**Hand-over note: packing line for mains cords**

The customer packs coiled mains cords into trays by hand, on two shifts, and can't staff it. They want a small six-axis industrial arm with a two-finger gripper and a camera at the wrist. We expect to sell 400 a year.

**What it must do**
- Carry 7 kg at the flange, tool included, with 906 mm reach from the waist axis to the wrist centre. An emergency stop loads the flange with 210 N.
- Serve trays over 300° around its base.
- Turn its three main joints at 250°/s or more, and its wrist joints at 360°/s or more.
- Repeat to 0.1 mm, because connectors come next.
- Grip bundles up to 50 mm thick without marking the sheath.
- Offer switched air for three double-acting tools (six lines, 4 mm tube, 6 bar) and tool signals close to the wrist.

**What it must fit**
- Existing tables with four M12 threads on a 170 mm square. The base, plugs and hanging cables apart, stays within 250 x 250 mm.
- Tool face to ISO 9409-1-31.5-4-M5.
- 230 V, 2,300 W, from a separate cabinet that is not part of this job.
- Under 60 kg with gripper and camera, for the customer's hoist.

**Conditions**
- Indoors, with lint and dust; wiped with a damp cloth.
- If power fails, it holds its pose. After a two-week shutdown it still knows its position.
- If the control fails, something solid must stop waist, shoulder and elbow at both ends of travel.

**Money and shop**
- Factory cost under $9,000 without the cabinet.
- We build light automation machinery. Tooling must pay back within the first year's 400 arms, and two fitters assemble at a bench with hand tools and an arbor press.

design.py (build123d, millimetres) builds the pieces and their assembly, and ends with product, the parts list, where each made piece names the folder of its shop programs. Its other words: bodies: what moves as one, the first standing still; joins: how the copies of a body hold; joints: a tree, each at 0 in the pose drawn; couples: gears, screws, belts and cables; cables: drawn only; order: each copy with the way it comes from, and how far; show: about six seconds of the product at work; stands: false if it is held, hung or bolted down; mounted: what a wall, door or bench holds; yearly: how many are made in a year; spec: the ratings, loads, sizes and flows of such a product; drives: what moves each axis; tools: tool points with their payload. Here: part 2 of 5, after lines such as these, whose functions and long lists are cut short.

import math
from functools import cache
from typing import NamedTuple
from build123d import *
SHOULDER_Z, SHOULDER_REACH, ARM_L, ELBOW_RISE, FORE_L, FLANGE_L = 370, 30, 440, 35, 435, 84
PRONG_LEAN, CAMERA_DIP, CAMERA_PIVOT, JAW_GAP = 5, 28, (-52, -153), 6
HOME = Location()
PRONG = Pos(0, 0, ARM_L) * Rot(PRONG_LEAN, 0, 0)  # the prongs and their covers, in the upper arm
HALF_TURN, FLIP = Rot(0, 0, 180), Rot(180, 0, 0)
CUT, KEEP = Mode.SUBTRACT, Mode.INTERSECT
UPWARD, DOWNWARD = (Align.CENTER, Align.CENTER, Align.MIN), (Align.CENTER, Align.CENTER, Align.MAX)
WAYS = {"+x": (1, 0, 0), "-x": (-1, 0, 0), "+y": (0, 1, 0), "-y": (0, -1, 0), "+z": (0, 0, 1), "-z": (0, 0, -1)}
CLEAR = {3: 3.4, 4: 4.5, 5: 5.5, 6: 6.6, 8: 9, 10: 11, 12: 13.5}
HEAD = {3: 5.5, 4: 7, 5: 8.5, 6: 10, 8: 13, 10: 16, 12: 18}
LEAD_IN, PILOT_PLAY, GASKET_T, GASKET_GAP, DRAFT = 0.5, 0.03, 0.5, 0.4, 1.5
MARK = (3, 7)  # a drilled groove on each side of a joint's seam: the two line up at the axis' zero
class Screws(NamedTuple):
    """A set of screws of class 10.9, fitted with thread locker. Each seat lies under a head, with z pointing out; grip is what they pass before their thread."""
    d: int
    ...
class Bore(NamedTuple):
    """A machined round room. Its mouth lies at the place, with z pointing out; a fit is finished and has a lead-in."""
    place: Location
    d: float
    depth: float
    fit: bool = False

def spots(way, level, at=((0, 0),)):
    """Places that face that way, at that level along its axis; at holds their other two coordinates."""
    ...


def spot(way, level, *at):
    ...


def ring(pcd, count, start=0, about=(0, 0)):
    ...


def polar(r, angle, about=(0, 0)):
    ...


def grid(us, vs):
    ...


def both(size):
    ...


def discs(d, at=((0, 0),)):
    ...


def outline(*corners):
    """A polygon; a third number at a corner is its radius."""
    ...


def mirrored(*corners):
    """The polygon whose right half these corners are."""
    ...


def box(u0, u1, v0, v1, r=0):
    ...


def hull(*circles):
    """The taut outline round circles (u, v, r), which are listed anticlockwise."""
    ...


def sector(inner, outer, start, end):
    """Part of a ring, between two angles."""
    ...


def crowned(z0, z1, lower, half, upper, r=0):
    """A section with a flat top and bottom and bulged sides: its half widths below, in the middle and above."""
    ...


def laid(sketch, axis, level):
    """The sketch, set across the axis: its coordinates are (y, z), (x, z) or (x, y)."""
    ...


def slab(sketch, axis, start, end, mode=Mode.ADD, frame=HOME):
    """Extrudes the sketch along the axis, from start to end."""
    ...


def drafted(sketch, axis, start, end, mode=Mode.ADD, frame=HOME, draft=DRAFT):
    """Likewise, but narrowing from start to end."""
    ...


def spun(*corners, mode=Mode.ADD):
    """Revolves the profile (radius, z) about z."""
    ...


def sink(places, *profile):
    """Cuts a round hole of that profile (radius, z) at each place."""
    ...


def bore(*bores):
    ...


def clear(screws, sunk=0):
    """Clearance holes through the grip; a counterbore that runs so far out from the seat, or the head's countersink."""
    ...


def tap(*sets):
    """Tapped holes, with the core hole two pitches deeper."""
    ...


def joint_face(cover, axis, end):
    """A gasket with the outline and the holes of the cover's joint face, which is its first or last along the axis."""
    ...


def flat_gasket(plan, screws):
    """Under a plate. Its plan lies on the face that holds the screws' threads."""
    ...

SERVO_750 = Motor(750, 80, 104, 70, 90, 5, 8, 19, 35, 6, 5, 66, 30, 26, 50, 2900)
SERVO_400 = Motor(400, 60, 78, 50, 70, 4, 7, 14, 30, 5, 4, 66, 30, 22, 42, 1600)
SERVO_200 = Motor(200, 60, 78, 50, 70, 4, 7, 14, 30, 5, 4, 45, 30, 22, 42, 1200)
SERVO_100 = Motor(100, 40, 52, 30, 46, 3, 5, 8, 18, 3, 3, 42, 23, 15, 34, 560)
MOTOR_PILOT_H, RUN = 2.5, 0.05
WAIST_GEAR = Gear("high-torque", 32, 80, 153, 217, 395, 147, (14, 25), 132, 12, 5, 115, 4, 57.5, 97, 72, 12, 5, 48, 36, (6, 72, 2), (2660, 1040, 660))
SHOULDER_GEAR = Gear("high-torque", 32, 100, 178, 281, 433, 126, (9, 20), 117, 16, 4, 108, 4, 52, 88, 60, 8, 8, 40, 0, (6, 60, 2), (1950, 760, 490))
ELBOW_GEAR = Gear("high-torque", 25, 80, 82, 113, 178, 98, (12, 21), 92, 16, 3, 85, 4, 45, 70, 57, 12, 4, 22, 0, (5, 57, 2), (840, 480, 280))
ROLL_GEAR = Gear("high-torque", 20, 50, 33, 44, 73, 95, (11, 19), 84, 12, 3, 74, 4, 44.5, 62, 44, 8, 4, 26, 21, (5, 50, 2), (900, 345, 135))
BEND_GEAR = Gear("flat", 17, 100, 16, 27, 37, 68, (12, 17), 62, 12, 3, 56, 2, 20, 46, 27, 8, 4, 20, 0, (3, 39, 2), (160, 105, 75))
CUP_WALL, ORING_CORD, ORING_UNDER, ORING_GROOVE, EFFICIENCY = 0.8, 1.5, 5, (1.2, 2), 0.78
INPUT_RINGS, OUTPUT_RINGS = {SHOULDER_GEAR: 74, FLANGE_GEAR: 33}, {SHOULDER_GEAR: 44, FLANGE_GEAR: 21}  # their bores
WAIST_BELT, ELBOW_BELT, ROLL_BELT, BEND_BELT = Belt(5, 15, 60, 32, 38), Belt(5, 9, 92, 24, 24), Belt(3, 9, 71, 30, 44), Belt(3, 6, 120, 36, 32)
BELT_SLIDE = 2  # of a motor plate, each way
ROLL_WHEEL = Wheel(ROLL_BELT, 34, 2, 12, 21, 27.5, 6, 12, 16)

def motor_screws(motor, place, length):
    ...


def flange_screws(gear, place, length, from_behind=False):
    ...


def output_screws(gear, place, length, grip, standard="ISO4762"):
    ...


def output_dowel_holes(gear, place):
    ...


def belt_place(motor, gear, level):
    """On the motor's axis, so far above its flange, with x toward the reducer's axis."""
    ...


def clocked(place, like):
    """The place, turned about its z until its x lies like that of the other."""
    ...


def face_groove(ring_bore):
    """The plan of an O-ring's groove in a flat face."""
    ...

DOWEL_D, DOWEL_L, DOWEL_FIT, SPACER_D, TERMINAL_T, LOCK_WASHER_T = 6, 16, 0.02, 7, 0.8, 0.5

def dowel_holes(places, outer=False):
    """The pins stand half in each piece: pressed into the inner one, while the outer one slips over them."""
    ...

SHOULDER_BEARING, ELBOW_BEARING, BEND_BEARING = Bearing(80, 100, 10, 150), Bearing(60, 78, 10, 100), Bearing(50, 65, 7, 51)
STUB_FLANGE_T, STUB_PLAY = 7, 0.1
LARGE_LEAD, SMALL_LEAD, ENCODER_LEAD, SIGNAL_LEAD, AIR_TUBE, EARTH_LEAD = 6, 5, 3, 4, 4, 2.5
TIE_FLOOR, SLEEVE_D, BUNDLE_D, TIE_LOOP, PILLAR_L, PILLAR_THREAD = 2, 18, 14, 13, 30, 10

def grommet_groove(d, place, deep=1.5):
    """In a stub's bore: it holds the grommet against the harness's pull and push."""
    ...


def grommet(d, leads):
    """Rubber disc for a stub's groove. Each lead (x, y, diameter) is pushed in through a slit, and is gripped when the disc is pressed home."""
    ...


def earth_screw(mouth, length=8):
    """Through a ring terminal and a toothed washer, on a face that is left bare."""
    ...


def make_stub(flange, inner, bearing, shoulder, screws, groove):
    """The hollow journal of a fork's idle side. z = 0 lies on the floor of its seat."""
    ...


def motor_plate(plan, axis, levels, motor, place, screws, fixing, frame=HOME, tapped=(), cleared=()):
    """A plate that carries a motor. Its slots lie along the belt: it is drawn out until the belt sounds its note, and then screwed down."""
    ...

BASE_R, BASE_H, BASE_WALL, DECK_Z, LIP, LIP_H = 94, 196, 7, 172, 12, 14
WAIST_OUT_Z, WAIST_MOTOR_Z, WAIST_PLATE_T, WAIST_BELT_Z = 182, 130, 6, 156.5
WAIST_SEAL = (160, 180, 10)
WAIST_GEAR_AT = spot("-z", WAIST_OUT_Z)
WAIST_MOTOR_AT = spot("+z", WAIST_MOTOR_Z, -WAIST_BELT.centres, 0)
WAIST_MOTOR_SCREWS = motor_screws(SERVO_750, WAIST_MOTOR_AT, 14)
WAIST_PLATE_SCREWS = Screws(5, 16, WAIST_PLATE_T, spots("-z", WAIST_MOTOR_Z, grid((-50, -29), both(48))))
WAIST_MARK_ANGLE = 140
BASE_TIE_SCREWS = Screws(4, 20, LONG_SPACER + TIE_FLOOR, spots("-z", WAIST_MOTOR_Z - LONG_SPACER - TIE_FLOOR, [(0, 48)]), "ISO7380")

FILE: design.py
def make_waist_seal():
    inner, outer, wide = WAIST_SEAL[0] / 2, WAIST_SEAL[1] / 2 + 0.15, WAIST_SEAL[2]  # its rubber jacket is sold oversize
    with BuildPart() as seal:
        spun((outer, 0), (outer, wide), (inner + 1.5, wide), (inner - 0.2, 3.5), (inner + 1.5, 2), (inner + 3.5, wide - 2), (outer - 2, wide - 2), (outer - 2, 0))
    return seal.part


def make_waist_motor_plate():
    plan = outline((-103, -36, 10), (-58, -55, 10), (-21, -55, 5), (-21, 41, 5), (7, 41, 5), (7, 55, 5), (-58, 55, 10), (-103, 36, 10))
    return motor_plate(plan, "z", (WAIST_MOTOR_Z, WAIST_MOTOR_Z + WAIST_PLATE_T), SERVO_750, WAIST_MOTOR_AT, WAIST_MOTOR_SCREWS, WAIST_PLATE_SCREWS, tapped=[BASE_TIE_SCREWS])


# ---------------------------------------------------------------- Turret
DISH_R, DISH_Z, SADDLE_Z, SHOULDER_R, TURRET_WALL = 96, 198, 280, 67, 6
DISH_ROWS = [  # z, half width, front, rear, fullness; the upper arm's front buffer meets the third row
    (DISH_Z, DISH_R, -DISH_R, DISH_R, 0.55), (226, 96, -85, 91, 0.58), (252, 98, -57, 76, 0.76), (270, 99, -35, 56, 0.86), (SADDLE_Z, 98, -13, 27, 0.9)]
DISH_FRONT_WALL = 8  # measured level; the core follows the dish's oval front
SADDLE = [(-112, 150), (-47, 259, 36), (-16, SADDLE_Z - 1.5, 40), (26, SADDLE_Z - 1.5, 40), (58, 261, 36), (112, 150)]
SADDLE_BLEND, BLEND_CUT = 16, 4
CHEEK_IN, CHEEK_SEAM, CHEEK_OUT, CHEEK_COVER_Z = 83, 98, 121, 232
CHEEK_ROWS = [  # z, half width, front, rear, depth and width of the bevel
    (SHOULDER_Z, CHEEK_OUT, -SHOULDER_REACH - SHOULDER_R, SHOULDER_R - SHOULDER_REACH, 22, 18),
    (337, CHEEK_OUT, -94, 40, 22, 18), (304, 119, -87, 46, 22, 18), (271, 113, -77, 52, 22, 19), (238, 104, -63, 53, 22, 22), (205, 90, -44, 44, 22, 24)]
LUGS, LUG_TIP = [(-48, 220), (40, 220)], 111
SHOULDER_AT = (-SHOULDER_REACH, SHOULDER_Z)
SHOULDER_OUT_X, CAP_D, CAP_T = 102, 94, 2.5
RING_TOP, WAIST_TUBE, TUBE_FLANGE = 222, (34, 28, 102), (76, 6)
CHEEK_WINDOW, CHEEK_CHANNEL, CHANNEL_FLOOR = (-27, 22, 240, 270), (-27, 22, 240, 314), 88
TOP_PLUG_D, TOP_PLUG_HEAD = 20, 27
DOG_R, DOG_HALF_ANGLE, DOG_T, DOG_BLADE, DOG_ROOT_R = (58.5, 73), 83, 5, (10, 7), 1

WAIST_FLANGE_SCREWS = flange_screws(WAIST_GEAR, WAIST_GEAR_AT, 20)
DOG_TOP = WAIST_OUT_Z + WAIST_GEAR.flange[0]
DOG_UNDER = [seat for seat in WAIST_FLANGE_SCREWS.seats if seat.position.Y > 0]  # six of the reducer's screws pass through the dog, and bear 53 kN in shear
DOG_SCREWS = Screws(5, WAIST_FLANGE_SCREWS.length + DOG_T, WAIST_FLANGE_SCREWS.grip + DOG_T, [seat * Pos(0, 0, DOG_T) for seat in DOG_UNDER], "ISO10642")
WAIST_TUBE_AT = spot("+z", WAIST_OUT_Z + WAIST_GEAR.length)
WAIST_TUBE_SCREWS = Screws(4, 12, TUBE_FLANGE[1], spots("+z", TUBE_FLANGE[1], ring(64, 3))).moved(WAIST_TUBE_AT)
SHOULDER_OUTPUT_AT = spot("+x", SHOULDER_OUT_X, *SHOULDER_AT)
SHOULDER_OUTPUT_SCREWS = output_screws(SHOULDER_GEAR, SHOULDER_OUTPUT_AT, 20, 8)
CAP_SCREWS = Screws(3, 8, CAP_T + GASKET_GAP, spots("+x", CHEEK_OUT, ring(76, 4, 45, SHOULDER_AT)), "ISO10642")
CHEEK_SCREWS = Screws(6, 16, 7, spots("-x", -CHEEK_IN - 7, [(-36, 250), (34, 250), (-22, 229), (22, 229)]))
CHEEK_DOWELS_AT = spots("-x", -CHEEK_IN + DOWEL_L / 2, [(-36, 235), (36, 235)])
CHEEK_COVER_SCREWS = Screws(4, 12, 3.5, spots("-x", -CHEEK_SEAM - 3.5, [(-88, 376), (28, 376), (-56, 272), (36, 272)]))
CHEEK_CLAMP_SCREWS = Screws(3, 8, 2, spots("-x", -CHEEK_SEAM - 2, [(-33.5, 285), (28.5, 285)]))
CHEEK_EARTH_SCREWS = earth_screw(spot("-x", -CHEEK_SEAM, -42, 312))
RIGHT_LUG_HOLES = Screws(8, 12, 0, spots("+x", LUG_TIP, LUGS))
LEFT_LUG_HOLES = Screws(8, 12, 0, spots("-x", -LUG_TIP, LUGS[1:]))
TURRET_TIE_SCREWS = Screws(4, 10, TIE_FLOOR, spots("-x", -LUG_TIP - TIE_FLOOR, LUGS[:1]), "ISO7380")
TOP_PLUG_AT = spot("+z", SADDLE_Z - 2)
TURRET_MARK = Bore(spot("-x", CHEEK_IN, -SHOULDER_REACH - SHOULDER_R, SHOULDER_Z), *MARK)
DISH_MARK = Bore(spot("-z", DISH_Z, *polar(DISH_R, WAIST_MARK_ANGLE)), *MARK)
WAIST_BORES = [
    Bore(spot("-z", BASE_H - WAIST_SEAL[2] + 1), WAIST_GEAR.od + 1, WAIST_GEAR.flange[1] - 5),
    Bore(WAIST_GEAR_AT * Pos(0, 0, -WAIST_GEAR.flange[1]), WAIST_GEAR.body, RING_TOP - WAIST_OUT_Z - WAIST_GEAR.flange[1], fit=True)]
SHOULDER_BORES = [
    Bore(spot("-x", CHEEK_IN, *SHOULDER_AT), SHOULDER_GEAR.od + 1.5, SHOULDER_OUT_X - 3.5 - CHEEK_IN),
    Bore(spot("-x", SHOULDER_OUT_X - 3.5, *SHOULDER_AT), SHOULDER_GEAR.out_d, 3.5, fit=True)]
CAP_BORE = Bore(spot("+x", CHEEK_OUT + 1, *SHOULDER_AT), CAP_D + 0.8, CAP_SCREWS.grip + 1)
CAP_SEAT_X = CHEEK_OUT - CAP_SCREWS.grip
HUB_ACCESS = Bore(spot("+x", CAP_SEAT_X, *SHOULDER_AT), 10, CAP_SEAT_X - SHOULDER_OUT_X)  # to the screw in the motor's shaft
TOP_PLUG_BORES = [Bore(TOP_PLUG_AT * Pos(0, 0, 3), TOP_PLUG_HEAD + 5, 3), Bore(TOP_PLUG_AT, TOP_PLUG_D, 10)]
SHOULDER_BEARING_AT = spot("-x", -CHEEK_IN - 1, *SHOULDER_AT)
CHEEK_BORE = Bore(spot("+x", -CHEEK_IN, *SHOULDER_AT), SHOULDER_BEARING.seat, CHEEK_SEAM - CHEEK_IN, fit=True)


def cheek_section(z, half, front, rear, drop, bevel, wall=0):
    """A level section through both cheeks; front and rear lean, for draft."""
    half, front, rear = half - wall, front + wall, rear - wall
    return laid(mirrored((0, front - 2.5), (half - drop, front + 0.3, 14), (half, front + bevel, 12), (half, rear - bevel, 12), (half - drop, rear - 0.3, 14), (0, rear + 2.5)), "z", z)


@cache
def cheeks(wall=0):
    """Both cheeks as one body: round about the shoulder, and drawn in toward the dish."""
    sections = [cheek_section(*row, wall) for row in CHEEK_ROWS]
    with BuildPart() as body:
        loft(sections)
        front_half = split(sections[0], Plane.XZ.offset(SHOULDER_REACH), mode=Mode.PRIVATE)
        revolve(front_half.faces(), Axis((0, *SHOULDER_AT), (-1, 0, 0)), 180)
    return body.part


def above_ridge(top, front, rear, r):
    """All that lies over a ridge with these ends, whose sides fall at 45 degrees."""
    return outline((-130, top - 130 - front), (front, top, r), (rear, top, r), (130, top - 130 + rear), (130, 450), (-130, 450))


def saddle(plan, wall=0):
    """The room between the cheeks, in which the upper arm swings; its floor blends into them. At the idle cheek's joint the blend is cut short, and leaves no feather edge."""
    with BuildPart() as room:
        slab(plan, "x", -CHEEK_IN - wall - BLEND_CUT, CHEEK_IN + wall)
        floor = room.edges().filter_by(Axis.X, reverse=True).filter_by(lambda edge: edge.bounding_box().max.Z < SADDLE_Z)
        fillet(floor, SADDLE_BLEND + wall)
        slab(plan, "x", -CHEEK_IN - wall - BLEND_CUT, -CHEEK_IN - wall, CUT)
    return room.part


def oval(half, front, rear, full):
    """Fullness 0.55 gives an ellipse, and 1 a cushion."""
    middle = (front + rear) / 2
    with BuildSketch() as sketch:
        with BuildLine():
            for x, y in grid(both(half), (front, rear)):
                Bezier((x, middle), (x, middle + full * (y - middle)), (full * x, y), (0, y))
        make_face()
    return sketch.sketch


def dish():
    with BuildPart() as body:
        loft([laid(oval(*sizes), "z", z) for z, *sizes in DISH_ROWS])
    return body.part


def dish_room():
    roof = SADDLE_Z - TURRET_WALL - 1
    with BuildPart() as room:
        spun((0, DISH_Z), (DISH_R - 13, DISH_Z), (DISH_R - 13, 226), (66, SADDLE_Z), (0, SADDLE_Z))
        slab(outline((-130, 171), (-60, 241), (-20, roof, 44), (42, roof, 44), (130, 185), (130, 450), (-130, 450)), "x", -130, 130, CUT)
        add(Pos(0, DISH_FRONT_WALL, 0) * dish(), mode=KEEP)
    return room.part


@cache
def turret_skin():
    with BuildPart() as skin:
        add(cheeks())
        add(saddle(outline(*SADDLE, (SADDLE[-1][0], 450), (SADDLE[0][0], 450))), mode=CUT)
        add(dish())
        for way in ("+x", "-x"):  # lifting lugs
            with Locations(*spots(way, WAYS[way][0] * LUG_TIP, LUGS)):
                Cone(19, 8, 50, align=DOWNWARD)
    return skin.part


@cache
def turret_room():
    with BuildPart() as room:
        add(cheeks(TURRET_WALL))
        slab(box(-110, 110, RING_TOP + 8, 298), "x", 0, 130, KEEP)
        add(saddle(above_ridge(SADDLE_Z - 2 * TURRET_WALL, -14, 22, 40), TURRET_WALL), mode=CUT)
        add(dish_room())
        slab(box(-110, 110, RING_TOP, 450), "x", 14 - CHEEK_IN, 130, KEEP)
        slab(box(*CHEEK_WINDOW, 6), "x", -CHEEK_IN - 10, -50)
    return room.part


@cache
def turret_body():
    with BuildPart() as body:
        add(turret_skin())
        slab(box(-120, 120, 0, 450), "x", -130, -CHEEK_IN, CUT)
        spun((0, DISH_Z), (WAIST_SEAL[0] / 2, DISH_Z), (WAIST_SEAL[0] / 2, BASE_H - WAIST_SEAL[2] + 2), (WAIST_SEAL[0] / 2 - 1, BASE_H - WAIST_SEAL[2] + 1), (0, BASE_H - WAIST_SEAL[2] + 1))
    return body.part


def make_turret():
    with BuildPart() as turret:
        add(turret_body())
        add(turret_room(), mode=CUT)
        bore(*WAIST_BORES, *SHOULDER_BORES, CAP_BORE, HUB_ACCESS, TURRET_MARK, DISH_MARK, *TOP_PLUG_BORES, *dowel_holes(CHEEK_DOWELS_AT), *output_dowel_holes(SHOULDER_GEAR, SHOULDER_OUTPUT_AT))
        clear(SHOULDER_OUTPUT_SCREWS, sunk=9)
        tap(WAIST_FLANGE_SCREWS, CAP_SCREWS, CHEEK_SCREWS, RIGHT_LUG_HOLES)
    return turret.part


@cache
def idle_cheek_body(stock=0):
    """With so much stock on the seat of the cover."""
    with BuildPart() as body:
        add(turret_skin())
        drafted(box(-120, 120, DISH_Z + 0.1, 450), "x", -CHEEK_IN, -130, KEEP)
        slab(box(-120, 120, CHEEK_COVER_Z, 450), "x", -130, -CHEEK_SEAM - stock, CUT)
    return body.part


def make_idle_cheek():
    with BuildPart() as cheek:
        add(idle_cheek_body())
        slab(box(*CHEEK_WINDOW, 6), "x", -CHEEK_SEAM, -CHEEK_IN, CUT)
        slab(box(*CHEEK_CHANNEL, 6), "x", -CHEEK_SEAM, -CHANNEL_FLOOR, CUT)
        bore(CHEEK_BORE, *dowel_holes(CHEEK_DOWELS_AT, outer=True))
        clear(CHEEK_SCREWS, sunk=16)
        tap(CHEEK_COVER_SCREWS, CHEEK_CLAMP_SCREWS, CHEEK_EARTH_SCREWS, LEFT_LUG_HOLES, TURRET_TIE_SCREWS)
    return cheek.part


@cache
def cheek_cover_body():
    with BuildPart() as body:
        add(cheeks())
        drafted(box(-120, 120, CHEEK_COVER_Z + 0.5, 450), "x", -CHEEK_SEAM - GASKET_GAP, -130, KEEP)
    return body.part


@cache
def cheek_cover_room():
    with BuildPart() as room:
        add(cheeks(4.5))
        slab(box(-120, 120, 262, 450), "x", -130, -80, KEEP)
        with Locations(*[mouth * Pos(0, 0, -5) for mouth in CHEEK_COVER_SCREWS.mouths]):
            Cone(6.5, 8, 30, align=UPWARD, mode=CUT)
    return room.part


@cache
def make_cheek_cover():
    with BuildPart() as cover:
        add(cheek_cover_body())
        add(cheek_cover_room(), mode=CUT)
        clear(CHEEK_COVER_SCREWS, sunk=25)
    return cover.part


def make_cheek_gasket():
    return joint_face(make_cheek_cover(), "x", -1)


def make_shoulder_cap():
    with BuildPart() as cap:
        slab(discs(CAP_D, [SHOULDER_AT]), "x", CHEEK_OUT - CAP_T, CHEEK_OUT)
        clear(CAP_SCREWS)
    return cap.part


def make_cap_gasket():
    return flat_gasket(laid(discs(CAP_D, [SHOULDER_AT]), "x", CAP_SEAT_X), CAP_SCREWS)


def make_top_plug():
    with BuildPart() as plug:
        spun((0, 3), (TOP_PLUG_HEAD / 2, 3, 1), (TOP_PLUG_HEAD / 2, 0), (TOP_PLUG_D / 2, 0), (TOP_PLUG_D / 2, -6), (0, -6))
        with BuildSketch(Plane.XY.offset(3)):
            RegularPolygon(5, 6, major_radius=False)
        extrude(amount=-6, mode=CUT)
    return plug.part


def cable_tube(sizes, flange_sizes, screws):
    """Keeps the harness off a reducer's hollow shaft; both mouths are flared."""
    (outer, inner, long), (flange, thick) = sizes, flange_sizes
    flare = (outer - inner) / 3
    with BuildPart() as tube:
        spun((inner / 2, flare / math.tan(math.radians(30)) - long), (inner / 2 + flare, -long), (outer / 2 - 0.2, -long), (outer / 2, 0.2 - long), (outer / 2, 0), (flange / 2, 0), (flange / 2, thick),
             (inner / 2 + 3, thick), (inner / 2 + 1, thick - 1), (inner / 2, thick - 3))
        clear(screws)
    return tube.part


def make_waist_tube():
    return cable_tube(WAIST_TUBE, TUBE_FLANGE, WAIST_TUBE_SCREWS.moved(WAIST_TUBE_AT.inverse()))


def dog_plan():
    with BuildSketch() as plan:
        add(sector(*DOG_R, 90 - DOG_HALF_ANGLE, 90 + DOG_HALF_ANGLE))
        fillet(plan.vertices(), 3)
    return plan.sketch


def make_waist_dog():
    """Hardened to 38 HRC. Its blade meets the stop pin 1.3 degrees past either limit of the waist; a second dog, on the reducer's other screws, halves the range."""
    half, seat = DOG_BLADE[0] / 2, DOG_TOP - DOG_T
    with BuildPart() as dog:
        slab(mirrored((DOG_R[1], DOG_TOP), (DOG_R[1], seat), (half, seat, DOG_ROOT_R), (half, seat - DOG_BLADE[1])), "y", 0, DOG_R[1] + 1)
        slab(dog_plan(), "z", seat - DOG_BLADE[1], DOG_TOP, KEEP)
        clear(DOG_SCREWS)
    return dog.part


CLAMP_PITCH, CLAMP_T, CLAMP_PAD = 62, 2, (46, 10, 8)


@cache
def make_harness_clamp():
    with BuildPart() as strap:
        with BuildSketch():
            SlotCenterToCenter(CLAMP_PITCH, 10)
            with GridLocations(CLAMP_PITCH, 0, 2, 1):
                Circle(CLEAR[3] / 2, mode=CUT)
        extrude(amount=CLAMP_T)
    return strap.part


@cache
def make_clamp_pad():
    """Under a clamp, in a channel 10 deep: the cables press 2 to 4 into it."""
    long, wide, thick = CLAMP_PAD
    with BuildPart() as pad:
        with BuildSketch():
            RectangleRounded(long, wide, 2)
        extrude(amount=-thick)
    return pad.part


# ---------------------------------------------------------------- Upper arm
BARREL_HALF, ARM_WALL, SUPPORT_X, SUPPORT_Z = 82, 5.5, -56, 78
ARM_ROWS = [  # z, half width, front, rear, corner radius
    (0, 81, -65.5, 65.5, 40), (60, 78, -60, 60, 32), (130, 77, -54, 57, 28), (205, 77, -49, 60, 27), (280, 81, -41, 63, 20), (365, 80, -40, 55, 14)]
SCOOP_ROWS = [  # y, lowest z, half width, fullness; with the elbow on either stop, the rolled forearm's edge is 4.4 clear or more
    (-62, 182, 75, 0.38), (-52, 205, 74, 0.44), (-41, 231, 73, 0.48), (-24, 271, 70, 0.52), (-8, 308, 63.5, 0.8),
    (10, 322, 63, 1), (30, 316, 64, 1), (50, 298, 70, 1), (62, 290, 75, 1), (74, 283, 80, 1)]  # the rear slope
SCOOP_TOP = 372
PRONG_R, PRONG_IN, PRONG_SEAM, PRONG_OUT, PRONG_L = 53, 62, 84, 113, ELBOW_BELT.centres
APRON_ROWS = [(PRONG_IN + 1, 44, 40), (76, 13, 48), (PRONG_SEAM - 0.5, 2, 50)]  # x, drop and radius
ARM_WINDOW, SUPPORT_FLOOR = (-19, 28, 92, 292), 72
SUPPORT_CHANNEL, SUPPORT_WINDOW, ARM_CLAMPS_Z = (-25, 25, -196, -30), (-25, 25, -196, -144), (-130, -104)
ELBOW_OUT_X, BELT_FLOOR, ELBOW_PLATE_T, ELBOW_BELT_X = 65, 78, 4, 96.5
MOTOR_FLANGE_T, MOTOR_FLANGE_BORE, HUB_WEB = 8, 30, 4
HUB_FLANGE, HUB_BORE, HUB_WALL = 126, 72, 16
ELBOW_STOPS, STOP_R, STOP_ANGLE, STOP_D, STOP_TIP = (-202, 67), 64.5, 167.5, 19, 70.5  # where the elbow's lug meets the prong; its place, diameter and reach
BUFFER, BUFFER_AT = (25, 15), spot("+y", 57.5, 0, 87)  # meets the saddle 4 degrees past the shoulder's backward limit
FORWARD_STOP, FRONT_SLOPE = 113, 41  # the front buffer lies flat on the turret's front slope 4 degrees past the forward limit
FRONT_BUFFER_AT = (Pos(0, *SHOULDER_AT) * Rot(FORWARD_STOP, 0, 0)).inverse() * Pos(0, DISH_ROWS[2][2], DISH_ROWS[2][0]) * Rot(FRONT_SLOPE, 0, 0) * Pos(0, 0, BUFFER[1]) * FLIP
ELBOW_MOTOR_SPOT, ELBOW_MOTOR_TURN = polar(PRONG_L, -89.5), ELBOW_STOPS[1] - 90 - PRONG_LEAN  # the motor turns a flat side to the scoop
ELBOW_MARK_ANGLE, LANE_R, LANE_ANGLE = 135, 29, 14

SHOULDER_GEAR_AT = spot("+x", SHOULDER_OUT_X)
MOTOR_FLANGE_AT = SHOULDER_GEAR_AT * Pos(0, 0, -SHOULDER_GEAR.length - MOTOR_FLANGE_T)
SHOULDER_MOTOR_AT = MOTOR_FLANGE_AT * Rot(0, 0, 90)
SHOULDER_FLANGE_SCREWS = flange_screws(SHOULDER_GEAR, SHOULDER_GEAR_AT, 18)
SHOULDER_MOTOR_SCREWS = motor_screws(SERVO_750, SHOULDER_MOTOR_AT, 14)
MOTOR_FLANGE_SCREWS = Screws(5, 16, MOTOR_FLANGE_T, spots("-z", 0, ring(96, 4))).moved(MOTOR_FLANGE_AT)
SHOULDER_HUB_SCREWS = Screws(5, 12, HUB_WEB, [SHOULDER_MOTOR_AT * Pos(0, 0, SERVO_750.shaft_l + HUB_WEB)])  # the key carries the torque
SHOULDER_STUB_AT = spot("-x", STUB_FLANGE_T - BARREL_HALF)
SHOULDER_STUB_SCREWS = Screws(4, 10, 3, spots("+z", 3, ring(116, 8, 22.5))).moved(SHOULDER_STUB_AT)
ELBOW_OUTPUT_AT = PRONG * spot("+x", ELBOW_OUT_X)
ELBOW_OUTPUT_SCREWS = output_screws(ELBOW_GEAR, ELBOW_OUTPUT_AT, 20, BELT_FLOOR - ELBOW_OUT_X)
ELBOW_MOTOR_AT = PRONG * spot("+x", BELT_FLOOR, *ELBOW_MOTOR_SPOT) * Rot(0, 0, ELBOW_MOTOR_TURN - 90)
ELBOW_BELT_AT = belt_place(ELBOW_MOTOR_AT, ELBOW_OUTPUT_AT, ELBOW_BELT_X - BELT_FLOOR)
ELBOW_MOTOR_SCREWS = motor_screws(SERVO_400, ELBOW_MOTOR_AT, 12)
ELBOW_PLATE_SCREWS = Screws(4, 12, ELBOW_PLATE_T, spots("+x", BELT_FLOOR + ELBOW_PLATE_T, [(-38, -158), (38, -146), *grid(both(38), [-134])])).moved(PRONG)
ARM_COVER_SCREWS = Screws(4, 14, 6, spots("+x", PRONG_SEAM + 6, [(0, 45), *grid(both(45), (-3, -179)), (0, -215)]))  # in the prong's frame
ARM_COVER_WALL = 4
ARM_COVER_RELIEF = Bore(spot("-x", PRONG_OUT - ARM_COVER_WALL, *ELBOW_MOTOR_SPOT), 22, 1)  # over the end of the motor's shaft
SUPPORT_SCREWS = Screws(6, 20, 8, spots("-x", SUPPORT_X - 8, [(-42, 121), (45, 121), (-39, 203), (47, 203)]))
SUPPORT_TOP_SCREWS = Screws(6, 25, 14, spots("-x", SUPPORT_X - 14, [(-41, -168), (33, -166)])).moved(PRONG)
SUPPORT_DOWELS_AT = spots("-x", SUPPORT_X + DOWEL_L / 2, [(-32, 160), (40, 226)])
ARM_CLAMP_SCREWS = Screws(3, 8, CLAMP_T, spots("-x", -PRONG_SEAM - CLAMP_T, grid(both(CLAMP_PITCH / 2), ARM_CLAMPS_Z))).moved(PRONG)
ARM_MARK = Bore(spot("+x", BARREL_HALF, -SHOULDER_R, 0), *MARK)
PRONG_MARK = Bore(spot("-x", PRONG_IN, *polar(PRONG_R, ELBOW_MARK_ANGLE, (0, ARM_L))), *MARK)
BUFFER_STUD, BUFFER_SEAT = Screws(6, 10, 0, [BUFFER_AT, FRONT_BUFFER_AT]), Bore(BUFFER_AT * Pos(0, 0, 4), BUFFER[0] + 2, 4)
ARM_EARTH_SCREWS = earth_screw(PRONG * spot("-x", -PRONG_SEAM, -38, -147))
SHOULDER_GROMMET_AT = spot("-x", -BARREL_HALF)

SHOULDER_GROOVE = grommet_groove(HUB_BORE, SHOULDER_STUB_AT.inverse() * SHOULDER_GROMMET_AT)
SHOULDER_LEADS = {-4: EARTH_LEAD, -3: SIGNAL_LEAD, -2: SMALL_LEAD, -1: SMALL_LEAD, 0: LARGE_LEAD, 1: AIR_TUBE, 2: SMALL_LEAD, 3: LARGE_LEAD}  # by lane
ELBOW_BEARING_AT = PRONG * spot("-x", -PRONG_IN - 1)
BARREL_BORES = [Bore(spot("+x", BARREL_HALF), SHOULDER_GEAR.body, 36, fit=True)]
HUB_BORES = [  # with the idle cheek and the stub off, the motor comes out this way
    Bore(spot("-x", -BARREL_HALF), HUB_FLANGE, STUB_FLANGE_T, fit=True),
    Bore(SHOULDER_STUB_AT, SERVO_750.corner + 2, HUB_WALL - STUB_FLANGE_T)]
PRONG_BORES = [
    Bore(PRONG * spot("-x", PRONG_IN), ELBOW_GEAR.out_d, ELBOW_OUT_X - PRONG_IN, fit=True),
    Bore(PRONG * spot("-x", ELBOW_OUT_X), ELBOW_GEAR.shaft + 4, BELT_FLOOR - ELBOW_OUT_X)]
SUPPORT_BORE = Bore(PRONG * spot("+x", -PRONG_IN), ELBOW_BEARING.seat, PRONG_SEAM - PRONG_IN, fit=True)


@cache
def paddle(wall=0):
    """A prong with its cover, in the prong's frame."""
    r = PRONG_R - wall
    with BuildPart() as body:
        extrude(laid(hull((0, 0, r + 0.4), (0, -PRONG_L, r + 0.4)), "x", PRONG_IN), amount=PRONG_OUT - PRONG_IN - wall, dir=(1, 0, 0), taper=1)
        outer = body.faces().sort_by(Axis.X)[-1]
        chamfer(outer.edges(), 23 - 0.6 * wall, 24 - 0.6 * wall, reference=outer)
        fillet(body.edges().filter_by(Plane.YZ).filter_by_position(Axis.X, PRONG_IN + 1, PRONG_OUT), 16 - wall)
    return body.part


def apron():
    """Blends a prong's foot into the waist, in the prong's frame."""
    with BuildPart() as body:
        loft([laid(discs(2 * r, [(0, -PRONG_L - drop)]), "x", x) for x, drop, r in APRON_ROWS])
    return body.part


def arm_waist(wall=0):
    with BuildPart() as body:
        loft([laid(box(wall - half, half - wall, front + wall, rear - wall, r - wall), "z", z) for z, half, front, rear, r in ARM_ROWS])
    return body.part


def scoop(drop=0):
    """The crotch of the fork, which clears the elbow, its stop, and the forearm when that is folded down."""
    sections = []
    for y, z, half, full in SCOOP_ROWS:
        z, half = z - drop, half + drop
        with BuildSketch() as section:
            with BuildLine():
                for side in (1, -1):
                    Bezier((side * half, SCOOP_TOP), (side * half, z + (SCOOP_TOP - z) * (1 - full)), (side * half * full, z), (0, z))
                Polyline((half, SCOOP_TOP), (half, ARM_L - 12), (-half, ARM_L - 12), (-half, SCOOP_TOP))
            make_face()
        sections.append(laid(section.sketch, "y", y))
    with BuildPart() as room:
        loft(sections)
        slab(discs(2 * PRONG_R + 2, [(0, ARM_L)]), "x", PRONG_IN, 100, CUT)
        slab(discs(2 * PRONG_R + 2, [(0, ARM_L)]), "x", -100, -PRONG_IN, CUT)
    return room.part


def abutment():
    """The block on the inside of the driven prong, between the two ends of the lug's travel; about the elbow's axis."""
    backward, forward = ELBOW_STOPS
    return sector(PRONG_R - 3, STOP_R + STOP_D / 2, STOP_ANGLE + forward + 4, STOP_ANGLE + 360 + backward - 4)


def stop_tracks():
    """Milled ways for the lug. Each ends in a flat face that lies square to its path."""
    tracks = []
    for stop, side in zip(ELBOW_STOPS, (-1, 1)):
        inner, outer, end = STOP_R - STOP_D / 2 - 1, STOP_R + STOP_D / 2 + 6, STOP_D / 2
        with BuildSketch() as track:
            add(sector(inner, outer, *sorted((20 * side, -40 * side))))
            add(box(0, 100, *sorted((side * end, side * 100))), mode=CUT)
            fillet(track.vertices(), 5)
        tracks.append(Rot(0, 0, STOP_ANGLE + stop) * track.sketch)
    return tracks


@cache
def arm_skin():
    with BuildPart() as skin:
        add(arm_waist())
        slab(discs(2 * SHOULDER_R), "x", -100, 100)
        fillet(skin.edges(Select.NEW), 10)
        slab(box(-100, 100, -100, 520), "x", -BARREL_HALF, BARREL_HALF, KEEP)
        add([PRONG * side * body for body in (paddle(), apron()) for side in (HOME, HALF_TURN)])
        add(scoop(), mode=CUT)
        with Locations(FRONT_BUFFER_AT):  # boss of the front buffer
            Cone(18, 14, 45, align=DOWNWARD)
        slab(abutment(), "x", PRONG_IN + 1, BELT_FLOOR, frame=Pos(0, 0, ARM_L))
        slab(box(-100, 100, -100, 520), "x", -PRONG_SEAM, PRONG_SEAM, KEEP)
    return skin.part


def motor_hole(motor, gap, u=0):
    half = motor.side / 2 + gap
    return box(u - half, u + half, -half, half, motor.side / 6 + gap - 2)


@cache
def arm_room():
    with BuildPart() as room:
        add(arm_waist(ARM_WALL))
        slab(outline((HUB_WALL - BARREL_HALF, 10), (46, 10), (46, 66, 6), (75, 80), (75, 205), (64, 215, 6), (64, 306, 6), (SUPPORT_X + 14, 306, 6), (SUPPORT_X + 14, 72, 6), (HUB_WALL - BARREL_HALF, 58)), "y", -80, 80, KEEP)
        add(Pos(0, 2.5, 0) * scoop(9), mode=CUT)
        slab(discs(2 * (SHOULDER_R - 6)), "x", HUB_WALL - BARREL_HALF, 48)
        slab(discs(18), "z", -16, 0, CUT, BUFFER_AT)
        slab(discs(20), "z", -45, -18, frame=FRONT_BUFFER_AT)  # hollows the front buffer's boss
        slab(box(*ARM_WINDOW, 12), "x", SUPPORT_X - 10, SUPPORT_X + 20)
        slab(motor_hole(SERVO_400, 3), "x", SUPPORT_X + 14, PRONG_SEAM + 10, frame=PRONG * Pos(0, *ELBOW_MOTOR_SPOT) * Rot(ELBOW_MOTOR_TURN, 0, 0))
    return room.part


def belt_pocket():
    return mirrored((40, -211, 26), (40, -176, 6), (44, -169, 6), (44, -125, 6), (38, -118, 6), (38, 38, 37))


@cache
def upper_arm_body():
    with BuildPart() as body:
        add(arm_skin())
        slab(box(-100, 100, SUPPORT_Z, 520), "x", -100, SUPPORT_X, CUT)
    return body.part


def make_upper_arm():
    with BuildPart() as arm:
        add(upper_arm_body())
        add(arm_room(), mode=CUT)
        slab(belt_pocket(), "x", BELT_FLOOR, PRONG_SEAM, CUT, PRONG)
        for track in stop_tracks():
            slab(track, "x", PRONG_IN - 2, STOP_TIP + 1, CUT, Pos(0, 0, ARM_L))
        bore(*BARREL_BORES, *HUB_BORES, *PRONG_BORES, ARM_MARK, PRONG_MARK, BUFFER_SEAT, *dowel_holes(SUPPORT_DOWELS_AT), *output_dowel_holes(ELBOW_GEAR, ELBOW_OUTPUT_AT))
        clear(ELBOW_OUTPUT_SCREWS)
        tap(SHOULDER_FLANGE_SCREWS, SHOULDER_STUB_SCREWS, ELBOW_PLATE_SCREWS, ARM_COVER_SCREWS.moved(PRONG), SUPPORT_SCREWS, SUPPORT_TOP_SCREWS, BUFFER_STUD)
    return arm.part


@cache
def arm_support_body():
    with BuildPart() as body:
        add(arm_skin())
        drafted(box(-100, 100, SUPPORT_Z + 0.4, 520), "x", SUPPORT_X, -100, KEEP)
    return body.part


@cache
def arm_support_room():
    with BuildPart() as room:
        slab(box(*ARM_WINDOW, 12), "x", -SUPPORT_FLOOR, SUPPORT_X + 10)
        slab(box(*SUPPORT_CHANNEL, 10), "x", -PRONG_SEAM - 10, -SUPPORT_FLOOR - 2, frame=PRONG)
        slab(box(*SUPPORT_WINDOW, 10), "x", -PRONG_SEAM, SUPPORT_X + 10, frame=PRONG)
    return room.part


def make_arm_support():
    with BuildPart() as support:
        add(arm_support_body())
        add(arm_support_room(), mode=CUT)
        bore(SUPPORT_BORE, *dowel_holes(SUPPORT_DOWELS_AT, outer=True))
        clear(SUPPORT_SCREWS, sunk=20)
        clear(SUPPORT_TOP_SCREWS, sunk=15)
        tap(ARM_COVER_SCREWS.moved(PRONG * HALF_TURN), ARM_CLAMP_SCREWS, ARM_EARTH_SCREWS)
    return support.part


@cache
def arm_cover_body():
    with BuildPart() as body:
        add(paddle())
        slab(box(-70, 70, -240, 70), "x", PRONG_SEAM + GASKET_GAP, 130, KEEP)
    return body.part


@cache
def arm_cover_room():
    with BuildPart() as room:
        add(paddle(ARM_COVER_WALL))
        with Locations(*[mouth * Pos(0, 0, -5) for mouth in ARM_COVER_SCREWS.mouths]):
            Cone(6.5, 8, 34, align=UPWARD, mode=CUT)
    return room.part


@cache
def make_arm_cover():
    with BuildPart() as cover:
        add(arm_cover_body())
        add(arm_cover_room(), mode=CUT)
        bore(ARM_COVER_RELIEF)
        clear(ARM_COVER_SCREWS, sunk=25)
    return cover.part


@cache
def make_arm_gasket():
    return joint_face(make_arm_cover(), "x", 0)


def make_motor_flange():
    """Between the shoulder's motor and its reducer; z = 0 lies on the motor."""
    r, spigot = SHOULDER_GEAR.body / 2 - 1, SERVO_750.pilot / 2 - PILOT_PLAY / 2
    with BuildPart() as flange:
        spun((MOTOR_FLANGE_BORE / 2, 0), (r - 0.5, 0), (r, 0.5), (r, MOTOR_FLANGE_T), (spigot, MOTOR_FLANGE_T), (spigot, MOTOR_FLANGE_T + 2), (spigot - 0.5, MOTOR_FLANGE_T + MOTOR_PILOT_H), (MOTOR_FLANGE_BORE / 2, MOTOR_FLANGE_T + MOTOR_PILOT_H))
        bore(Bore(spot("-z", 0), SERVO_750.pilot, 3, fit=True))
        slab(face_groove(INPUT_RINGS[SHOULDER_GEAR]), "z", 0, ORING_GROOVE[0], CUT)
        clear(MOTOR_FLANGE_SCREWS.moved(MOTOR_FLANGE_AT.inverse()))
        sink(motor_screws(SERVO_750, HOME, 0).mouths, (SERVO_750.screw / 2, 0), (SERVO_750.screw / 2, -MOTOR_FLANGE_T))
    return flange.part


def make_shoulder_stub():
    return make_stub(HUB_FLANGE, HUB_BORE, SHOULDER_BEARING, STUB_FLANGE_T + CHEEK_IN + 1 - BARREL_HALF, SHOULDER_STUB_SCREWS.moved(SHOULDER_STUB_AT.inverse()), SHOULDER_GROOVE)


def lane_at(lane):
    """Where a lead passes the shoulder's stub, beside the motor's encoder."""
    return polar(LANE_R, 90 - LANE_ANGLE * lane)


def make_shoulder_grommet():
    holes = {lane: (SHOULDER_GROMMET_AT.inverse() * Pos(0, *lane_at(lane))).position for lane in SHOULDER_LEADS}
    return grommet(SHOULDER_GROOVE.d, [(hole.X, hole.Y, SHOULDER_LEADS[lane]) for lane, hole in holes.items()])


def make_buffer():
    (d, high), r = BUFFER, BUFFER_STUD.d / 2
    with BuildPart() as buffer:
        spun((0, high), (d / 2, high, 2), (d / 2, 0), (r, 0), (r, -BUFFER_STUD.length), (0, -BUFFER_STUD.length))
    return buffer.part


def make_elbow_motor_plate():
    plan = mirrored((38, -208, 25), (38, -170, 3), (43, -165, 3), (43, -127, 5))
    return motor_plate(plan, "x", (BELT_FLOOR, BELT_FLOOR + ELBOW_PLATE_T), SERVO_400, clocked(ELBOW_MOTOR_AT, ELBOW_BELT_AT), ELBOW_MOTOR_SCREWS, ELBOW_PLATE_SCREWS, PRONG)


# ---------------------------------------------------------------- Elbow
ELBOW_HALF, ELBOW_NOSE, ELBOW_BACK, LID_BACK, ELBOW_WALL = 61, -98, 54, 82, 4.5
ELBOW_ROWS = [  # y, bottom, top, half widths below, in the middle and above
    (ELBOW_NOSE, -17, 87, 49.5, 58, 49.5), (-40, -52, 88, 54, 60, 55), (16, -53, 89, 55, 60, 57), (ELBOW_BACK, -52, 65, 53, 57, 46)]
LID_ROWS = [ELBOW_ROWS[-1], (LID_BACK, -48, 40, 40, 44, 30)]
ELBOW_PAD_D, STOP_AT = 105, polar(STOP_R, STOP_ANGLE)
STUB_FLANGE, STUB_BORE = 92, 52
ROLL_OUT_Y, ROLL_WALL_T, ROLL_BELT_Y = -80, 8, -53
ROLL_MOTOR_Y, ROLL_MOTOR_X, ROLL_PLATE_T, ROLL_PLATE_FOOT, SEAL_WASHER = -30.5, -12, 6, -44.5, (3.6, 7.5, 1)
EARTH_LEDGE = (21.5, 70, -70, -32)  # in a corner of the lid's opening
BULKHEAD, BULKHEAD_WINDOW = (-46, -34.5), (20, 26)  # it carries the roll motor's plate, and leads the motor's heat into the housing
ROLL_PLATE_SPOTS, BULKHEAD_BOSS_D = [(24.5, 50.5), (-35, 23), (-27, 48)], 9  # the first screw stands in a boss on the window's rim
ROLL_MOTOR_Z = ELBOW_RISE - math.sqrt(ROLL_BELT.centres ** 2 - ROLL_MOTOR_X ** 2)
ELBOW_TOP_Z, ELBOW_TOP_SPOTS = 86, [(-43, -42), (43, -42)]

ELBOW_GEAR_AT = spot("+x", ELBOW_OUT_X)
ELBOW_FLANGE_SCREWS = flange_screws(ELBOW_GEAR, ELBOW_GEAR_AT, 14)
ELBOW_STUB_AT = spot("-x", STUB_FLANGE_T - ELBOW_HALF)
ELBOW_STUB_SCREWS = Screws(4, 10, 3, spots("+z", 3, ring(80, 6))).moved(ELBOW_STUB_AT)
ROLL_GEAR_AT = spot("+y", ROLL_OUT_Y, 0, ELBOW_RISE)
ROLL_OUTPUT_SCREWS = output_screws(ROLL_GEAR, ROLL_GEAR_AT, 16, ROLL_WALL_T)  # driven through the lid's opening, before wheel and motor go in
ROLL_MOTOR_AT = spot("-y", ROLL_MOTOR_Y, ROLL_MOTOR_X, ROLL_MOTOR_Z) * Rot(0, 0, 90)
ROLL_BELT_AT = belt_place(ROLL_MOTOR_AT, ROLL_GEAR_AT, ROLL_MOTOR_Y - ROLL_BELT_Y)
ROLL_MOTOR_SCREWS = motor_screws(SERVO_200, ROLL_MOTOR_AT, 12)
ROLL_PLATE_SCREWS = Screws(4, 12, ROLL_PLATE_T, spots("+y", ROLL_MOTOR_Y, ROLL_PLATE_SPOTS))  # all in line with the lid's opening, past motor and reducers
ROLL_PILLAR_SCREWS = Screws(4, 12, ROLL_PLATE_T, [spot("-y", ROLL_MOTOR_Y - ROLL_PLATE_T, -30, 36)], "ISO10642")
# A screw through the housing's floor draws the plate along its slots, and so tensions the belt from outside.
TENSION_SEAT = Bore(spot("-z", -53, -30.5, ROLL_MOTOR_Y - ROLL_PLATE_T / 2), 10, 2.5)
TENSION_HOLE = Bore(TENSION_SEAT.place * Pos(0, 0, -TENSION_SEAT.depth), 4.2, 4)
TENSION_HEAD_AT = TENSION_HOLE.place * Pos(0, 0, SEAL_WASHER[2])
ROLL_TENSION_SCREWS = Screws(3, 12, ROLL_PLATE_FOOT - TENSION_HEAD_AT.position.Z, [TENSION_HEAD_AT])
TENSION_THREAD = ROLL_TENSION_SCREWS._replace(length=ROLL_TENSION_SCREWS.length + BELT_SLIDE)
ELBOW_EARTH_SCREWS = earth_screw(spot("+y", ELBOW_BACK, 26, -39))
ELBOW_GROMMET_AT = spot("-x", -66)
ELBOW_GROOVE = grommet_groove(STUB_BORE, ELBOW_STUB_AT.inverse() * ELBOW_GROMMET_AT)
ELBOW_LEADS = {-3: EARTH_LEAD, -2: SIGNAL_LEAD, -1: SMALL_LEAD, 0: SMALL_LEAD, 1: AIR_TUBE, 2: SMALL_LEAD}  # by lane
LID_SCREWS = Screws(4, 12, 5, spots("+y", ELBOW_BACK + 5, grid(both(49), [-38]) + grid(both(40), [52])))
ELBOW_EYE_HOLES = Screws(8, 13, 0, spots("+z", ELBOW_TOP_Z, ELBOW_TOP_SPOTS[:1]))  # for a DIN 580 M8 eye
ELBOW_TIE_SCREWS = Screws(4, 8, TIE_FLOOR, spots("+z", ELBOW_TOP_Z + TIE_FLOOR, ELBOW_TOP_SPOTS[1:]), "ISO7380")
ELBOW_TOP_BORES = [Bore(place, 22, 3) for place in spots("+z", ELBOW_TOP_Z + 3, ELBOW_TOP_SPOTS)]
ELBOW_MARK = Bore(spot("+x", ELBOW_HALF, *polar(ELBOW_PAD_D / 2, ELBOW_MARK_ANGLE)), MARK[0], 4)
NOSE_MARK = Bore(spot("-y", ELBOW_NOSE, ELBOW_ROWS[0][4], ELBOW_RISE), *MARK)
STOP_SCREWS = Screws(8, 16, 0, [spot("+x", ELBOW_HALF, *STOP_AT)])  # its head is the lug
ELBOW_DRIVE_BORES = [
    Bore(spot("+x", ELBOW_HALF), ELBOW_GEAR.od + 1, ELBOW_HALF - ELBOW_OUT_X + ELBOW_GEAR.flange[1]),
    Bore(ELBOW_GEAR_AT * Pos(0, 0, -ELBOW_GEAR.flange[1]), ELBOW_GEAR.body, 26, fit=True)]
ELBOW_IDLE_BORES = [Bore(spot("-x", -ELBOW_HALF), STUB_FLANGE, STUB_FLANGE_T, fit=True), Bore(ELBOW_STUB_AT, STUB_BORE + 6, 11)]
ROLL_BORES = [
    Bore(spot("-y", ELBOW_NOSE, 0, ELBOW_RISE), ROLL_GEAR.od + 1, ROLL_OUT_Y - 3 - ELBOW_NOSE),
    Bore(ROLL_GEAR_AT * spot("-z", -3), ROLL_GEAR.out_d, 3, fit=True),
    Bore(ROLL_GEAR_AT * FLIP, ROLL_WHEEL.pilot + 1, ROLL_WALL_T)]
ROLL_SCREW_SEAT = Bore(ROLL_GEAR_AT * Pos(0, 0, ROLL_WALL_T + 2), 54, 2)


def shell(rows, wall=0):
    with BuildPart() as body:
        loft([laid(crowned(z0 + wall, z1 - wall, *[half - wall for half in halves], r=6), "y", y) for y, z0, z1, *halves in rows], ruled=True)
    return body.part


def lid_opening():
    return outline((-44, -48, 8), (32, -48, 8), (32, 60, 5), (-30, 60, 5), (-44, 30, 8))


def back_opening():
    return lid_opening() - box(*EARTH_LEDGE, 4)


@cache
def elbow_skin():
    with BuildPart() as skin:
        add(shell(ELBOW_ROWS))
        slab(discs(ELBOW_PAD_D), "x", -ELBOW_HALF, -40)
        slab(discs(ELBOW_PAD_D), "x", 40, ELBOW_HALF)
        slab(hull((*STOP_AT, STOP_D / 2 + 0.5), (*polar(ELBOW_PAD_D / 2 - 10, STOP_ANGLE), STOP_D / 2 + 4)), "x", 40, ELBOW_HALF)
    return skin.part


@cache
def elbow_room():
    with BuildPart() as room:
        add(shell(ELBOW_ROWS, ELBOW_WALL))
        slab(box(-70, 70, -70, 100), "y", ROLL_SCREW_SEAT.place.position.Y, ELBOW_BACK - 11, KEEP)
        slab(box(-70, 70, -70, 100) - hull((ROLL_MOTOR_X, ROLL_MOTOR_Z, BULKHEAD_WINDOW[0]), (0, ELBOW_RISE, BULKHEAD_WINDOW[1])), "y", *BULKHEAD, CUT)
        slab(discs(BULKHEAD_BOSS_D, ROLL_PLATE_SPOTS[:1]), "y", *BULKHEAD, CUT)
        slab(discs(ELBOW_PAD_D + 3), "x", 32, 70, CUT)
        slab(discs(ELBOW_PAD_D - 3), "x", -70, -44, CUT)
        slab(discs(20, [STOP_AT]), "x", 37, 70, CUT)
        slab(discs(24, ELBOW_TOP_SPOTS), "z", ELBOW_TOP_Z - 21, 100, CUT)
        slab(back_opening(), "y", ELBOW_BACK - 16, ELBOW_BACK + 10)
    return room.part


def roll_plate_seat():
    return outline((-43.5, -47, 8), (20, -47, 8), (20, 38), (31.5, 38, 8), (31.5, 59.5, 7.5), (-29, 59.5, 8), (-43.5, 28, 8))


def make_elbow_housing():
    with BuildPart() as housing:
        add(elbow_skin())
        add(elbow_room(), mode=CUT)
        slab(roll_plate_seat(), "y", ROLL_MOTOR_Y - ROLL_PLATE_T, BULKHEAD[1], CUT)
        bore(*ELBOW_DRIVE_BORES, *ELBOW_IDLE_BORES, *ROLL_BORES, ROLL_SCREW_SEAT, *ELBOW_TOP_BORES, TENSION_SEAT, TENSION_HOLE, ELBOW_MARK, NOSE_MARK, *output_dowel_holes(ROLL_GEAR, ROLL_GEAR_AT))
        clear(ROLL_OUTPUT_SCREWS)
        tap(ELBOW_FLANGE_SCREWS, ELBOW_STUB_SCREWS, ROLL_PLATE_SCREWS, ELBOW_EARTH_SCREWS, LID_SCREWS, ELBOW_EYE_HOLES, ELBOW_TIE_SCREWS, STOP_SCREWS)
    return housing.part


@cache
def elbow_lid_body():
    with BuildPart() as body:
        add(shell(LID_ROWS))
        fillet(body.faces().sort_by(Axis.Y)[-1].edges(), 4)
        slab(box(-70, 70, -70, 100), "y", ELBOW_BACK, ELBOW_BACK + GASKET_GAP, CUT)
    return body.part


@cache
def elbow_lid_room():
    floor = outline((-37, -42, 8), (30, -42, 8), (26, 36, 6), (-22, 36, 6), (-37, 15, 8))
    with BuildPart() as room:
        loft([laid(lid_opening(), "y", ELBOW_BACK), laid(floor, "y", LID_BACK - 4)])
        fillet(room.faces().sort_by(Axis.Y)[-1].edges(), 3)
    return room.part


@cache
def make_elbow_lid():
    with BuildPart() as lid:
        add(elbow_lid_body())
        add(elbow_lid_room(), mode=CUT)
        clear(LID_SCREWS, sunk=25)
    return lid.part


def make_lid_gasket():
    return joint_face(make_elbow_lid(), "y", 0)


def make_stop_pad():
    """A buffer cap, pressed over the stop screw's head. It meets the abutment 2 degrees past either limit of the elbow."""
    high, r, head = STOP_TIP - ELBOW_HALF, STOP_D / 2, HEAD[STOP_SCREWS.d] / 2 - 0.1
    with BuildPart() as pad:
        spun((head + 0.5, 0), (r, 0), (r - 0.2, high, 2), (0, high), (0, STOP_SCREWS.d), (head, STOP_SCREWS.d), (head, 0.5))
    return pad.part


def make_elbow_stub():
    return make_stub(STUB_FLANGE, STUB_BORE, ELBOW_BEARING, STUB_FLANGE_T + PRONG_IN + 1 - ELBOW_HALF, ELBOW_STUB_SCREWS.moved(ELBOW_STUB_AT.inverse()), ELBOW_GROOVE)


def elbow_lane_at(lane):
    """Where a lead passes the elbow's stub: in two staggered rows, close to the axis."""
    return 3.5 * (lane + 0.5), 7 * (lane % 2) - 1


def make_elbow_grommet():
    holes = {lane: (ELBOW_GROMMET_AT.inverse() * Pos(0, *elbow_lane_at(lane))).position for lane in ELBOW_LEADS}
    return grommet(ELBOW_GROOVE.d, [(hole.X, hole.Y, ELBOW_LEADS[lane]) for lane, hole in holes.items()])


def make_roll_motor_plate():
    """It comes out through the lid's opening with its motor and the belt, past the elbow's reducer."""
    plan = outline((-42, ROLL_PLATE_FOOT, 7), (18, ROLL_PLATE_FOOT, 7), (18, 43.5, 2), (30.5, 43.5, 3), (30.5, 57.5, 6), (-28.5, 57.5, 7), (-42, 27, 8)) - discs(25, [(0, ELBOW_RISE)])
    with BuildPart() as plate:
        add(motor_plate(plan, "y", (ROLL_MOTOR_Y - ROLL_PLATE_T, ROLL_MOTOR_Y), SERVO_200, clocked(ROLL_MOTOR_AT, ROLL_BELT_AT), ROLL_MOTOR_SCREWS, ROLL_PLATE_SCREWS, cleared=[ROLL_PILLAR_SCREWS]))
        tap(TENSION_THREAD)
    return plate.part


# ---------------------------------------------------------------- Forearm
NOSE_R, FORE_BACK, FORE_HIGH, FORE_SEAM, FORE_HALF, COVER_END = 42, 336, 52, 48, 60, 252
CROTCH_Y, NOTCH_HALF, BOSS_IN, BOSS_D = 87, 37, 29.2, 2 * NOSE_R + 0.2  # the bosses, and the prongs' insides round them, are milled where the wrist swings past
FORE_ROWS = [(-50, 59), (20, 58.5), (110, 55), (250, 50.5), (FORE_BACK, 49.5)]  # y, half width at the corners
FORE_ROOM, FORE_WINDOW, FORE_HATCH_WINDOW = (42, 45.5, 93, 326), (102, 236, -36, 36), (266, 318, -36, 36)
BEND_OUT_X, BEND_MOTOR_X, BEND_PLATE_T, BEND_BELT_X, COVER_FLOOR = 28, 38, 3, 52, 56.3
BEND_POCKET = (99, 170, -34, 34)
COVER_RELIEFS = [Bore(spot("-x", COVER_FLOOR, y, 0), d, 0.9) for y, d in ((0, 34), (BEND_BELT.centres, 42))]  # over the pulleys
DECK_PLATE, DECK_PLATE_Z, DECK_PLATE_T, USER_AT = (-31, 31, 115, 172), 49.5, 2, (0, 143.5)
PORT_PITCH, PORT_Z, PORT_FIELD = 17.5, 50, (0, 24, 174, 240)
PORTS = [(7, 181 + k * PORT_PITCH) for k in range(4)] + [(17, 181 + (k + 0.5) * PORT_PITCH) for k in range(3)]
ROLL_TUBE, ROLL_TUBE_FLANGE = (19, 16, 94), (48, 4)  # outside, inside and length; diameter and thickness

ROLL_HOUSING_AT = spot("+y", FORE_L + ROLL_OUT_Y)  # the reducer turns with the forearm, on its output
ROLL_FLANGE_SCREWS = flange_screws(ROLL_GEAR, ROLL_HOUSING_AT, 14)
ROLL_TUBE_AT = ROLL_HOUSING_AT * spot("-z", -ROLL_GEAR.length)
ROLL_TUBE_SCREWS = Screws(3, 10, ROLL_TUBE_FLANGE[1], spots("+z", ROLL_TUBE_FLANGE[1], ring(39, 3))).moved(ROLL_TUBE_AT)
BEND_GEAR_AT = spot("-x", BEND_OUT_X)
BEND_FLANGE_SCREWS = flange_screws(BEND_GEAR, BEND_GEAR_AT, 12, from_behind=True)
BEND_MOTOR_AT = spot("+x", BEND_MOTOR_X, BEND_BELT.centres, 0)
BEND_BELT_AT = belt_place(BEND_MOTOR_AT, BEND_GEAR_AT, BEND_BELT_X - BEND_MOTOR_X)
BEND_MOTOR_SCREWS = motor_screws(SERVO_100, BEND_MOTOR_AT, 8)
BEND_PLATE_SCREWS = Screws(4, 10, BEND_PLATE_T, spots("+x", BEND_MOTOR_X + BEND_PLATE_T, grid((108, 160), both(27))))
NOSE_SCREWS = Screws(3, 14, 8, spots("+x", FORE_SEAM + 8, [(-37.5, 0), *grid([6], both(37.5))]))
FORE_COVER_SCREWS = Screws(3, 8, 2.5, spots("+x", FORE_SEAM + 2.5, grid([123], both(45.5)) + grid([245], both(46.5))))
FORE_FLAT_SCREWS = Screws(4, 16, 9.5, spots("+x", FORE_SEAM + 9.5, grid([52], both(33))), "ISO10642")
FORE_HATCH_SCREWS = Screws(3, 8, 2.5, spots("-x", -FORE_SEAM - 2.5, grid((260, 327), both(46.5))))
DECK_TOP = DECK_PLATE_Z + GASKET_GAP + DECK_PLATE_T
DECK_SCREWS = Screws(3, 6, DECK_TOP - DECK_PLATE_Z, spots("+z", DECK_TOP, grid(both(26), (120, 167))))
PILLAR_SCREWS = Screws(4, 12, FORE_SEAM - FORE_ROOM[0], [spot("-x", -FORE_SEAM, 243, 0)], "ISO10642")
PORTS_AT = spots("+z", PORT_Z, PORTS)
OTHER_SIDE = Rot(0, 180, 0)
BEND_BEARING_AT = spot("-x", -32)
FORE_EARTH_SCREWS = earth_screw(spot("-x", -FORE_SEAM, 75, -15))

ROLL_MARK = Bore(spot("+y", FORE_BACK, FORE_HALF, 0), *MARK)
